Switchboard builders run bare copper bars on edge along rows of post insulators. Load current warms the bars and they grow. If every support grips, that growth bends the insulators. One fixed support in each run already anchors the bar lengthwise and keeps it upright. Builders need a sliding edgewise busbar support for all the other insulators.

The bar must not be drilled. A fitter must be able to lift it out upwards with hand tools, leaving the support on its insulator. The support sits in a locked indoor enclosure with occasional condensation, and the bar reaches 95 °C. Where the bar rests, its copper must not corrode the support. Vibration must not loosen anything. Versions for bars 40 to 60 mm high will follow and should need few new parts.

The maker is a switchgear fittings firm. It has presses, bending, welding, turning, sawing and machining centres, and buys in castings, mouldings, extrusions, finishes and standard fasteners.

| Item | Target or limit |
|---|---|
| Bar | EN 13601 flat copper, 50 mm high, 5 to 20 mm thick |
| Insulator | flat top up to 45 mm across; central M10 insert, 10 mm deep or more |
| Support and phase spacing | 1 m; 100 mm |
| Growth | 24 m from the fixed support, 60 K |
| Drag on the insulator along the run | 150 N at most |
| Rise of a jumping bar | 5 mm at most |
| Short circuit, 24 kA peak | bar stays held; a slight set is allowed, as supports are inspected afterwards |
| Heat added at 900 A, 50 Hz | 5 W at most |
| Size across the run / along it | 90 / 50 mm at most |
| Height above the insulator | 105 mm at most |
| Mass | 0.4 kg at most |
| Volume | 3,000 a year |
| Works cost | €10 at most |

The designer's answer:

**What the bar does to its support**

Copper grows about 1.02 mm per metre for 60 K, so 24 m moves about 24.5 mm. The heaviest bar, 50 x 20, weighs 8.9 kg a metre and puts 87 N on each support.

The short circuit is harder. At 24 kA and 100 mm spacing the side force is 2 × 10⁻⁷ × 24,000² / 0.1 = 1,150 N a metre, so 1,150 N on each support. If the bar has room to move, it also arrives with speed. For a 50 x 12 bar I estimate a blow of 2.4 kN from the middle of the window and 3.4 kN from right across it. Both figures are still to be tested.

**A loose window instead of a grip**

A clamp with tightened nuts fails on drag. Even 5 Nm on an M10 nut gives about 2.5 kN, and two of them hold the bar far beyond 150 N. Coil springs over a top plate would press less, but with plates of 12 and 8 mm and two 8 mm nuts on each stud, a 20 mm spring makes the support 106 mm high, over the limit.

So the bar carries little more than a light plate. The bar stands on a base plate, a top plate lies on it, and two studs close the sides. There is no lengthwise stop.

A cast U with a lid would also make a window, but it needs a die or pattern, and a new one for each bar height. With plates and studs, another height changes only the length of the studs and their sleeves.

**Aluminium plates between steel studs**

Steel plates would join the steel studs into a closed magnetic loop round one phase, and 900 A would heat it. Stainless steel avoids that but is too heavy. The sunk screw head needs a base of about 8 mm, and with a 4 mm top plate the set comes to about 0.45 kg. Plates of 6061-T6, 12 and 8 mm thick, bring it to about 0.34 kg.

An 80 micron powder coat keeps the copper off the aluminium. The edges round both faces of each plate are rounded to 1 mm, so that the coat carries round them and the bar has no sharp edge to scrape over.

**Where the studs stand**

Through bolts from below would put their heads beside the insulator. To clear a 45 mm top, 17 mm heads need centres of at least 62 mm, which widens the window and lengthens the bar's flight. Studs screwed into the base leave nothing underneath.

Their centres are 56 mm. The tapped holes have 11 mm countersunk mouths, so 45 mm remains between them and the insulator top just clears them. 
Copper lying against a bare stud would attack its zinc, so each shank has a heat-shrink sleeve, 0.5 mm thick and rated for 125 °C. It stands on the base and ends 2 mm below the top plate, whose holes are too small to pass over it. The window is 56 − 11 = 45 mm wide. A 12 mm bar in the middle has 16.5 mm to each side.

**Stud size from the side blow**

The blow acts at mid-height of the bar, 25.5 mm above the point where the stud seats in the base. The weakest section is the thread root. For one stud on its own:

- M8, class 10.9: 940 × 26.5 / 25.5 = 980 N. This is below even the steady force.
- M10, class 8.8: 640 × 53 / 25.5 = 1,330 N. This leaves little for a blow.
- M10, class 10.9: 940 × 53 / 25.5 = 1,950 N at first yield, and about 3,300 N when fully plastic.
- M12 needs more than a 12 mm base for one diameter of thread. With 15 mm stock the set passes 0.4 kg.

I take M10 in class 10.9 and let the top plate bring in the second stud. Its holes are 10.5 mm, so the struck stud sways 0.5 mm before the other one helps; 11 mm holes would make that 1 mm. I estimate that the pair begins to yield at 2.7 kN and is fully plastic at 5.2 kN. This depends on how much the stud's root gives in the aluminium, so it needs a test.

**Seating the studs**

The tap end has 11.25 mm of thread and a run-out that jams in the countersunk mouth, 0.5 mm below the face. That stops the stud with its tip 0.25 mm inside the underside. Thread locker keeps it there when the nuts are undone.

**A screw the bar can slide over**

One central screw holds the base to the insulator, directly under the bar. A socket cap screw has a 10 mm head, and the base would have to be about 16 mm thick to leave as much metal beneath it. A countersunk ISO 10642 M10 x 20 fits in 12 mm. Its head lies 1.5 mm below the sliding face and its end stands out 9.5 mm, short of the bottom of a 10 mm insert.

The recess opens to 25 mm at its rounded rim. With the base 40 mm long along the run, a centred bar still has 6.5 mm of flat on each side of it. The screw seat and the underside stay bare, so no paint creeps in the clamped joint.

**Setting the play**

The nuts must stop above the top plate and stay there. Two nuts on each stud are jammed against each other. A 1.5 mm shim on the bar sets the gap, so scatter in bar, coat and washer drops out.

The studs are M10 x 80 and stand 3.35 mm out of the upper nuts. At 75 mm they would end 1.65 mm below the top of those nuts and leave them unfilled. The top plate's holes would also bear mostly on thread; with the longer stud, 7.25 of the plate's 8 mm face plain shank when it lies on the bar.

A split spring washer lies loose under each lower nut. A jumping bar lifts the plate 1.5 mm freely, then flattens the washers from 4.4 to 2.2 mm. The rise ends at 3.7 mm.

**Making 3,000 a year**

Both plates are sawn from extruded flat bar, milled and drilled from both sides, tumbled and powder coated. The base has its threads, screw cone and underside masked; the top plate has its holes masked. This needs no die, which serves the cost limit. Studs, nuts, washers and the screw are standard parts, bought in zinc plated. Sleeves and printed labels are bought in too.

**Order of assembly**

1. Drive both studs into the base at 20 Nm with thread locker. Slip a sleeve over each, down to the base, and shrink it on with hot air.
2. Screw the base to the insulator at 30 Nm with thread locker, long side square to the run.
3. Stand the bar midway between the studs and lay the shim on it.
4. Add the top plate, label upwards, and the washers.
5. Run the lower nuts down by finger, then hold them and jam the upper nuts.
6. Pull out the shim and check that the bar slides.

**Check against the brief**

| Target | Verdict |
|---|---|
| Bar 50 high, 5 to 20 thick | met: window 45 wide, 51.5 high with the plate freely raised |
| Insulator | met at nominal sizes, without margin: the mouths are 45 mm apart, and the stud tips lie only 0.25 mm inside the underside, so the depth of the upper mouths must be held; screw stands out 9.5 mm, or 9.92 mm at the longest its standard allows, so the depth of its seat must be held too |
| Growth, 24 m and 60 K | met: no lengthwise stop |
| Drag, 150 N | to be tested: the 20 mm bar and the top plate press with about 88 N, so friction may reach 1.7; missed if the nuts are tightened down |
| Rise, 5 mm | met: 3.7 mm, or 4.5 mm with the tallest washers DIN 127 allows |
| 24 kA peak | to be tested; the blow is estimated for the 12 mm bar only and must first be worked out for the others, as a 5 mm bar can fly 40 mm, not 33 |
| Heat, 5 W | to be tested: about 2 W estimated |
| Across / along, 90 / 50 mm | met: 80 / 40 mm, leaving 20 mm between phases |
| Height, 105 mm | met: 95.3 mm |
| Mass, 0.4 kg | met: 0.34 kg |
| Lift-out, undrilled bar | met: four nuts off, bar lifts out |
| No corrosion where the bar rests | plates: met while the coat is whole; check it for wear, and test it first under a bar sliding at 95 °C. The bare screw seat is still open: condensation can carry copper into it, so a seal over the screw head must be added. Studs: met while the sleeves are whole; their wear is to be tested |
| No loosening | to be tested: jammed nuts, thread locker |
| Bars 40 to 60 high | same plates, new stud and sleeve lengths; for a 60 mm bar the studs grow by 9 mm, not 10, to stay within 105 mm; the taller ones need their own fault check |
| €10 | not costed, so bought-in prices and machining times must be added up; stock bar, shared plates and standard fasteners serve it, but sleeves and labels add to it |

**Weak spots**

- The support does not keep the bar upright; the fixed support must. A thin bar far from it twists easily, so its hold in a fault needs a test of its own.
- A bar left against one stud strikes the other harder and lets the loose top plate tip, which may then stick on the studs. It also rubs on that stud's sleeve, and where the sleeve wears through, the copper can attack the zinc, so the sleeves must be tested for wear by a sliding bar. After a hard fault a stud may have a slight set and a sleeve may be cut, so studs, sleeves and centring need checking.
- The base gives only one diameter of thread, and I estimate that its side bearing comes near yield at 2.4 kN and may pass it at 3.4 kN. A thicker base with longer tap ends, or spacers that keep the bar in the middle, must be worked out before release.
- Nuts tightened down on the washers would grip the bar and defeat the support. A label on the top plate, rated for 125 °C, tells the fitter to jam the nuts over the shim, never down on the washers, but it cannot prevent the mistake. That stays open: the stud needs an upper thread that ends where the lower nut must stop, which isn't in the model yet. After each refit, with the shim out, both ends of the plate must lift freely by finger.

design.py (build123d, millimetres) builds the pieces and their assembly, and ends with product, the parts list, where each made piece names the folder of its shop programs. Its other words: bodies: what moves as one, the first standing still; joins: how the copies of a body hold; joints: a tree, each at 0 in the pose drawn; holds_by: the pair that keeps a setting, or hand, or load; stops: copies that meet at the end of a range; springs: their two ends; order: each copy with the way it comes from, and how far; show: about six seconds of the product at work; stands: false if it is held, hung or bolted down; mounted: what a wall, door or bench holds; comes_out: pulls right out; prop: only held or worked on; hosted: borne by the machine named in part_of; part_of: the larger machine; carries: the load of its use; yearly: how many are made in a year; spec: the ratings, loads, sizes and flows of such a product; tools: tool points with their payload.

FILE: design.py
"""Sliding edgewise busbar support: two coated plates and two studs form a loose window for a bar that grows as it warms."""
from build123d import *


# Plates, from extruded flat bar; their length lies across the busbar
PLATE_ALLOY = "aluminium 6061-T6"
COAT_UM = 80                # black powder; it keeps the copper off the aluminium
PLATE_L = 80
PLATE_W = 40
BASE_T = 12
TOP_T = 8
CORNER_R = 1.5
EDGE_R = 1                  # carries the coat round the edge and lets the bar slide on
STUD_CENTRES = 56
STUD_HOLE_D = 10.5          # ISO 273 fine, left bare: the top plate passes a side blow on to the second stud
TAP_MOUTH_D = 11
HOLE_BREAK = 0.3

# Busbar, EN 13601 flat bar 50 x 12
BAR_H = 50
BAR_T = 12
BAR_L = 140
BAR_R = 0.8
BAR_CHAMFER = 0.6
BAR_X, BAR_Y = 8, -5
GROWTH = 25                 # each way: a run of 24 m that warms or cools by 60 K

# All threads are ISO metric M10
THREAD_D = 10
PITCH = 1.5
TIP_CHAMFER = 1

# Tap-end stud M10 x 80, class 10.9; driven at 20 Nm until its run-out jams in the mouth of the tapped hole
STUD_L = 95                 # fills the lock nut and puts plain shank in the top plate's holes
STUD_END = 15               # the tap end with its run-out
RUN_OUT = 2.5 * PITCH
RUN_OUT_DEPTHS = (0.3, 0.6)     # of its two turns, from the shank down
TAP_THREAD = STUD_END - RUN_OUT
STUD_THREAD = 26            # thread for the nuts

# Heat-shrink sleeve on each stud, as shrunk; it keeps the copper off the zinc
SLEEVE_WALL = 0.5
SLEEVE_L = BAR_H - 2        # ends below the top plate

# Label on the top plate, between the washers
LABEL_W, LABEL_L, LABEL_T = 34, 32, 0.2

# Nut, DIN 934 M10
NUT_AF = 17
NUT_H = 8
NUT_MOUTH_D = 10.8

# Spring washer, DIN 127 B 10; it lies free and only cushions a bar that jumps
WASHER_ID = 10.2
WASHER_W = 3.5
WASHER_T = 2.2
WASHER_R = 0.4
WASHER_FREE = 4.4
WASHER_SPLIT = 10           # degrees

# Running play: the nuts are run down by finger over a shim on the bar and jammed, then the shim is pulled out
PLAY = 1.5                  # the shim; 1 to 2 will do

# Mounting screw, ISO 10642 M10 x 20, at 30 Nm with thread locker; the insulator's M10 insert is 10 deep or more
SCREW_L = 20
SCREW_HOLE_D = 11           # ISO 273 medium
HEAD_D = 22.4
KEY_AF, KEY_DEPTH = 6, 4.4
HEAD_SUNK = 1.5             # below the sliding face
RECESS_D = 23

# A fault of 24 kA peak (phases 100 mm apart, supports 1 m apart) throws the bar against a stud.
# The two studs spring back from 2700 N and carry 5200 N; a bar that is laid in the middle strikes with 2400 N.
FAULT_BLOW = 3400           # newtons, from right across the window

# Places
BASE_Z = SCREW_L + HEAD_SUNK - BASE_T       # top of the insulator
BAR_Z = BASE_Z + BASE_T
SEAT_Z = BASE_T - (TAP_MOUTH_D - THREAD_D) / 2      # where the run-out jams
STUD_Z = BASE_Z + SEAT_Z - TAP_THREAD
STUD_YS = (-STUD_CENTRES / 2, STUD_CENTRES / 2)
STUD_PLACES = [(0, y) for y in STUD_YS]
TOP_Z = BAR_Z + BAR_H
WASHER_Z = TOP_Z + TOP_T
NUT_Z = WASHER_Z + WASHER_FREE + PLAY
LOCK_NUT_Z = NUT_Z + NUT_H
PULL_OUT = (BAR_L + PLATE_W) / 2            # the bar leaves the window
LIFT = PLAY + WASHER_FREE - WASHER_T        # of the top plate, until the washers are flat
WASHER_TURNS, NUT_TURNS, LOCK_NUT_TURNS = (50, 195), (0, -25), (-5, -15)


def plate_blank(thickness):
    with BuildPart() as blank:
        with BuildSketch():
            RectangleRounded(PLATE_W, PLATE_L, CORNER_R)
        extrude(amount=thickness)
        fillet(blank.faces().filter_by(Axis.Z).edges(), EDGE_R)
    return blank.part


def make_base_plate():
    with BuildPart() as base:
        add(plate_blank(BASE_T))
        top = Plane.XY.offset(BASE_T)
        # Tapped M10 for the studs, countersunk at both mouths
        for face in (top, Plane.XY.reverse()):
            with Locations(face), Locations(*STUD_PLACES):
                CounterSinkHole(THREAD_D / 2, TAP_MOUTH_D / 2, counter_sink_angle=90)
        # Recess for the screw's head; the coat runs round its rim and ends below the sliding face
        with Locations(top):
            Hole(RECESS_D / 2, HEAD_SUNK)
        fillet(base.edges(Select.LAST).group_by(Axis.Z)[-1], EDGE_R)
        # 90 degree seat for the ISO 10642 M10 screw; seat and underside are bare, so that it clamps no paint
        with Locations(top.offset(-HEAD_SUNK)):
            CounterSinkHole(SCREW_HOLE_D / 2, HEAD_D / 2, counter_sink_angle=90)
        with Locations(Plane.XY.reverse()):
            CounterSinkHole(SCREW_HOLE_D / 2, SCREW_HOLE_D / 2 + HOLE_BREAK, counter_sink_angle=90)
    return base.part


def make_top_plate():
    with BuildPart() as plate:
        add(plate_blank(TOP_T))
        for face in (Plane.XY.offset(TOP_T), Plane.XY.reverse()):
            with Locations(face), Locations(*STUD_PLACES):
                CounterSinkHole(STUD_HOLE_D / 2, STUD_HOLE_D / 2 + HOLE_BREAK, counter_sink_angle=90)
    return plate.part


def make_label():
    with BuildPart() as label:
        with BuildSketch():
            RectangleRounded(LABEL_W, LABEL_L, CORNER_R)
        extrude(amount=LABEL_T)
    return label.part


def make_busbar():
    with BuildPart() as bar:
        with BuildSketch(Plane.YZ):
            RectangleRounded(BAR_T, BAR_H, BAR_R)
        extrude(amount=BAR_L / 2, both=True)
        chamfer(bar.faces().filter_by(Axis.X).edges(), BAR_CHAMFER)
    return bar.part


def make_stud():
    with BuildPart() as stud:
        with BuildSketch():
            Circle(THREAD_D / 2)
        extrude(amount=STUD_L)
        chamfer(stud.edges().filter_by(GeomType.CIRCLE), TIP_CHAMFER)
        # The shallow turns of the run-out stand above the base; drawn as rings
        with BuildSketch(Plane.XZ):
            for turn, depth in enumerate(RUN_OUT_DEPTHS):
                with Locations((THREAD_D / 2, STUD_END - (turn + 0.5) * PITCH)):
                    RegularPolygon(depth, 4)
        revolve(axis=Axis.Z, mode=Mode.SUBTRACT)
    return stud.part


def make_sleeve():
    with BuildPart() as sleeve:
        with BuildSketch():
            Circle(THREAD_D / 2 + SLEEVE_WALL)
            Circle(THREAD_D / 2, mode=Mode.SUBTRACT)
        extrude(amount=SLEEVE_L)
    return sleeve.part


def make_nut():
    with BuildPart() as nut:
        with BuildSketch():
            RegularPolygon(NUT_AF / 2, 6, major_radius=False)
        extrude(amount=NUT_H)
        # 30 degree chamfers across the corners of both faces
        with BuildSketch(Plane.XZ):
            with BuildLine():
                low = PolarLine((NUT_AF / 2, 0), NUT_H / 2, 30)
                high = PolarLine((NUT_AF / 2, NUT_H), NUT_H / 2, -30)
                Polyline(low @ 0, (0, 0), (0, NUT_H), high @ 0)
                Line(low @ 1, high @ 1)
            make_face()
        revolve(axis=Axis.Z, mode=Mode.INTERSECT)
        with Locations(Plane.XY.offset(NUT_H), Plane.XY.reverse()):
            CounterSinkHole(THREAD_D / 2, NUT_MOUTH_D / 2, counter_sink_angle=90)
    return nut.part


def make_spring_washer():
    radius = (WASHER_ID + WASHER_W) / 2
    rise = WASHER_FREE - WASHER_T
    with BuildPart() as washer:
        with BuildLine() as coil:
            Helix(rise * 360 / (360 - WASHER_SPLIT), rise, radius, center=(0, 0, WASHER_T / 2), lefthand=True)
        with BuildSketch(Plane.XZ):
            with Locations((radius, WASHER_T / 2)):
                RectangleRounded(WASHER_W, WASHER_T, WASHER_R)
        sweep(path=coil.line, is_frenet=True)
    return washer.part


def make_mounting_screw():
    with BuildPart() as screw:
        with BuildSketch(Plane.XZ):
            r = THREAD_D / 2
            Polygon((0, 0), (0, -SCREW_L), (r - TIP_CHAMFER, -SCREW_L), (r, TIP_CHAMFER - SCREW_L),
                    (r, r - HEAD_D / 2), (HEAD_D / 2, 0), align=None)
        revolve(axis=Axis.Z)
        with BuildSketch():
            RegularPolygon(KEY_AF / 2, 6, major_radius=False)
        extrude(amount=-KEY_DEPTH, mode=Mode.SUBTRACT)
    return screw.part


def on_studs(z, turns=(0, 0)):
    return [Location((0, y, z), (0, 0, turn)) for y, turn in zip(STUD_YS, turns)]


def thread(male, y, z0, z1):
    return {"male": male, "d": THREAD_D, "pitch": PITCH, "from": [0, y, z0], "to": [0, y, z1]}


if __name__ == "__main__":
    stud, sleeve, washer, nut = make_stud(), make_sleeve(), make_spring_washer(), make_nut()
    assembly = Compound(children=[
        Location((0, 0, BASE_Z)) * make_base_plate(),  # Base plate-1
        Location((0, 0, BAR_Z - HEAD_SUNK)) * make_mounting_screw(),  # Mounting screw-1
        *[place * stud for place in on_studs(STUD_Z)],  # Stud
        *[place * sleeve for place in on_studs(BAR_Z)],  # Sleeve
        Location((BAR_X, BAR_Y, BAR_Z + BAR_H / 2)) * make_busbar(),  # Busbar-1
        Location((0, 0, TOP_Z)) * make_top_plate(),  # Top plate-1
        Location((0, 0, WASHER_Z)) * make_label(),  # Label-1
        *[place * washer for place in on_studs(WASHER_Z, WASHER_TURNS)],  # Spring washer
        *[place * nut for place in on_studs(NUT_Z, NUT_TURNS)],  # Nut
        *[place * nut for place in on_studs(LOCK_NUT_Z, LOCK_NUT_TURNS)],  # Lock nut
    ])

UP = [0, 0, 1]
NUT = {"bought": "hexagon nut DIN 934 M10, class 8, zinc plated", "material": "cold-heading steel C10C",
       "finish": "zinc steel", "grams": 11, "threads": [thread(False, 0, 0, NUT_H)]}
product = {
    "name": "Sliding edgewise busbar support",
    "yearly": 3000,
    "pieces": {
        "Base plate": {"folder": "base_plate", "material": PLATE_ALLOY, "finish": "#303032 paint",
                       "threads": [thread(False, y, 0, BASE_T) for y in STUD_YS]},
        "Top plate": {"folder": "top_plate", "material": PLATE_ALLOY, "finish": "#303032 paint"},
        "Busbar": {"bought": "copper flat bar EN 13601 50x12", "material": "copper ETP", "finish": "copper",
                   "grams": 750, "prop": True},
        "Stud": {"bought": "tap-end stud M10x80, 15 mm tap end, class 10.9, zinc plated and baked",
                 "material": "bolt steel 23MnB4", "finish": "zinc steel", "grams": 55,
                 "threads": [thread(True, 0, 0, TAP_THREAD), thread(True, 0, STUD_L - STUD_THREAD, STUD_L)]},
        "Sleeve": {"bought": "heat-shrink sleeve for 10 mm studs, 48 mm long when shrunk, rated 125 °C",
                   "material": "cross-linked polyethylene", "finish": "#1c1c1e paint", "grams": 0.8},
        "Label": {"bought": "printed label, rated 125 °C: JAM NUTS OVER 1.5 MM SHIM, NEVER DOWN ON WASHERS",
                  "material": "polyester film", "finish": "#f2c200 paint", "grams": 0.3},
        "Spring washer": {"bought": "split spring washer DIN 127 B10, zinc plated", "material": "spring steel",
                          "finish": "zinc steel", "grams": 2.5},
        "Nut": NUT,
        "Lock nut": NUT,
        "Mounting screw": {"bought": "ISO10642 M10x20", "finish": "zinc steel", "hosted": True},
    },
    # The nuts stand as set and jammed; undone, they screw right off and free the top plate
    "bodies": {"support": ["Base plate-1"], "bar": ["Busbar-1"], "top plate": ["Top plate-1", "Label-1"]},
    # Anaerobic thread locker keeps the seated studs tight when the nuts are undone
    "joins": [
        *[[f"Stud-{n}", "Base plate-1", "glue"] for n in (1, 2)],
        # Once shrunk, each sleeve grips its stud for good
        *[[f"Sleeve-{n}", f"Stud-{n}", "glue"] for n in (1, 2)],
        ["Label-1", "Top plate-1", "glue"],
    ],
    "joints": [
        # Heat moves the bar; the run's fixed support locates it lengthwise and keeps it on edge
        {"name": "expansion", "type": "slide", "on": "support", "moves": "bar", "at": [0, BAR_Y, BAR_Z],
         "axis": [1, 0, 0], "range": [-PULL_OUT - BAR_X, PULL_OUT - BAR_X], "comes_out": True, "holds_by": "load"},
        # The top plate lies on the bar by its own weight; it rises freely by the play, then against the washers
        {"name": "lift", "type": "slide", "on": "support", "moves": "top plate", "at": [0, 0, TOP_Z],
         "axis": UP, "range": [0, LIFT]},
    ],
    "stops": [{"joint": "lift", "at": 0, "between": ["Top plate-1", "Busbar-1"]}],
    # Once the play is taken up, each washer bears with its two split ends; its force is put on the stud's axis
    "springs": [{"copy": f"Spring washer-{n}", "from": ["top plate", [0, y, WASHER_Z]], "to": ["support", [0, y, NUT_Z]]}
                for n, y in enumerate(STUD_YS, 1)],
    "order": [
        {"put": ["Base plate-1"]},
        {"put": ["Stud-1", "Stud-2"], "from": UP, "travel": 20},
        {"put": ["Sleeve-1", "Sleeve-2"], "from": UP, "travel": 90},
        {"put": ["Mounting screw-1"], "from": UP, "travel": 110},
        {"put": ["Busbar-1"], "from": UP, "travel": 90},
        {"put": ["Top plate-1"], "from": UP, "travel": 40},
        {"put": ["Label-1"], "from": UP, "travel": 40},     # in practice already stuck on the plate
        {"put": ["Spring washer-1", "Spring washer-2"], "from": UP, "travel": 30},
        {"put": ["Nut-1", "Nut-2"], "from": UP, "travel": 25},
        {"put": ["Lock nut-1", "Lock nut-2"], "from": UP, "travel": 15},
    ],
    "show": [
        {"move": {"expansion": GROWTH}, "seconds": 1.25},
        {"move": {"expansion": -GROWTH}, "seconds": 2.5},
        {"move": {"expansion": 0}, "seconds": 1.25},
        {"move": {"lift": LIFT}, "seconds": 0.5},
        {"move": {"lift": 0}, "seconds": 0.5},
    ],
    "stands": False,
    "mounted": ["Base plate-1", "Mounting screw-1"],
    "part_of": "busbar run on post insulators",
    "carries": [{"on": ["Busbar-1"], "newtons": 500}],
    "spec": {
        # The insulator sets the voltage and the bar the current; the loss is eddy heat in the studs
        "volts": 1000, "amps": 900, "hz": 50, "ka": 12, "watts_lost": 2, "grams": 335,
        "mates": [["Busbar-1", "bar 50x12"], ["Mounting screw-1", "M10"]],
        "swap": {"pull": UP, "grip": "Busbar-1", "release": "nuts", "live": False, "tools": True},
        "loads": [{"on": "Stud-1", "newtons": FAULT_BLOW, "way": [0, -1, 0], "at": [0, STUD_YS[0], BAR_Z + BAR_H / 2]}],
    },
}
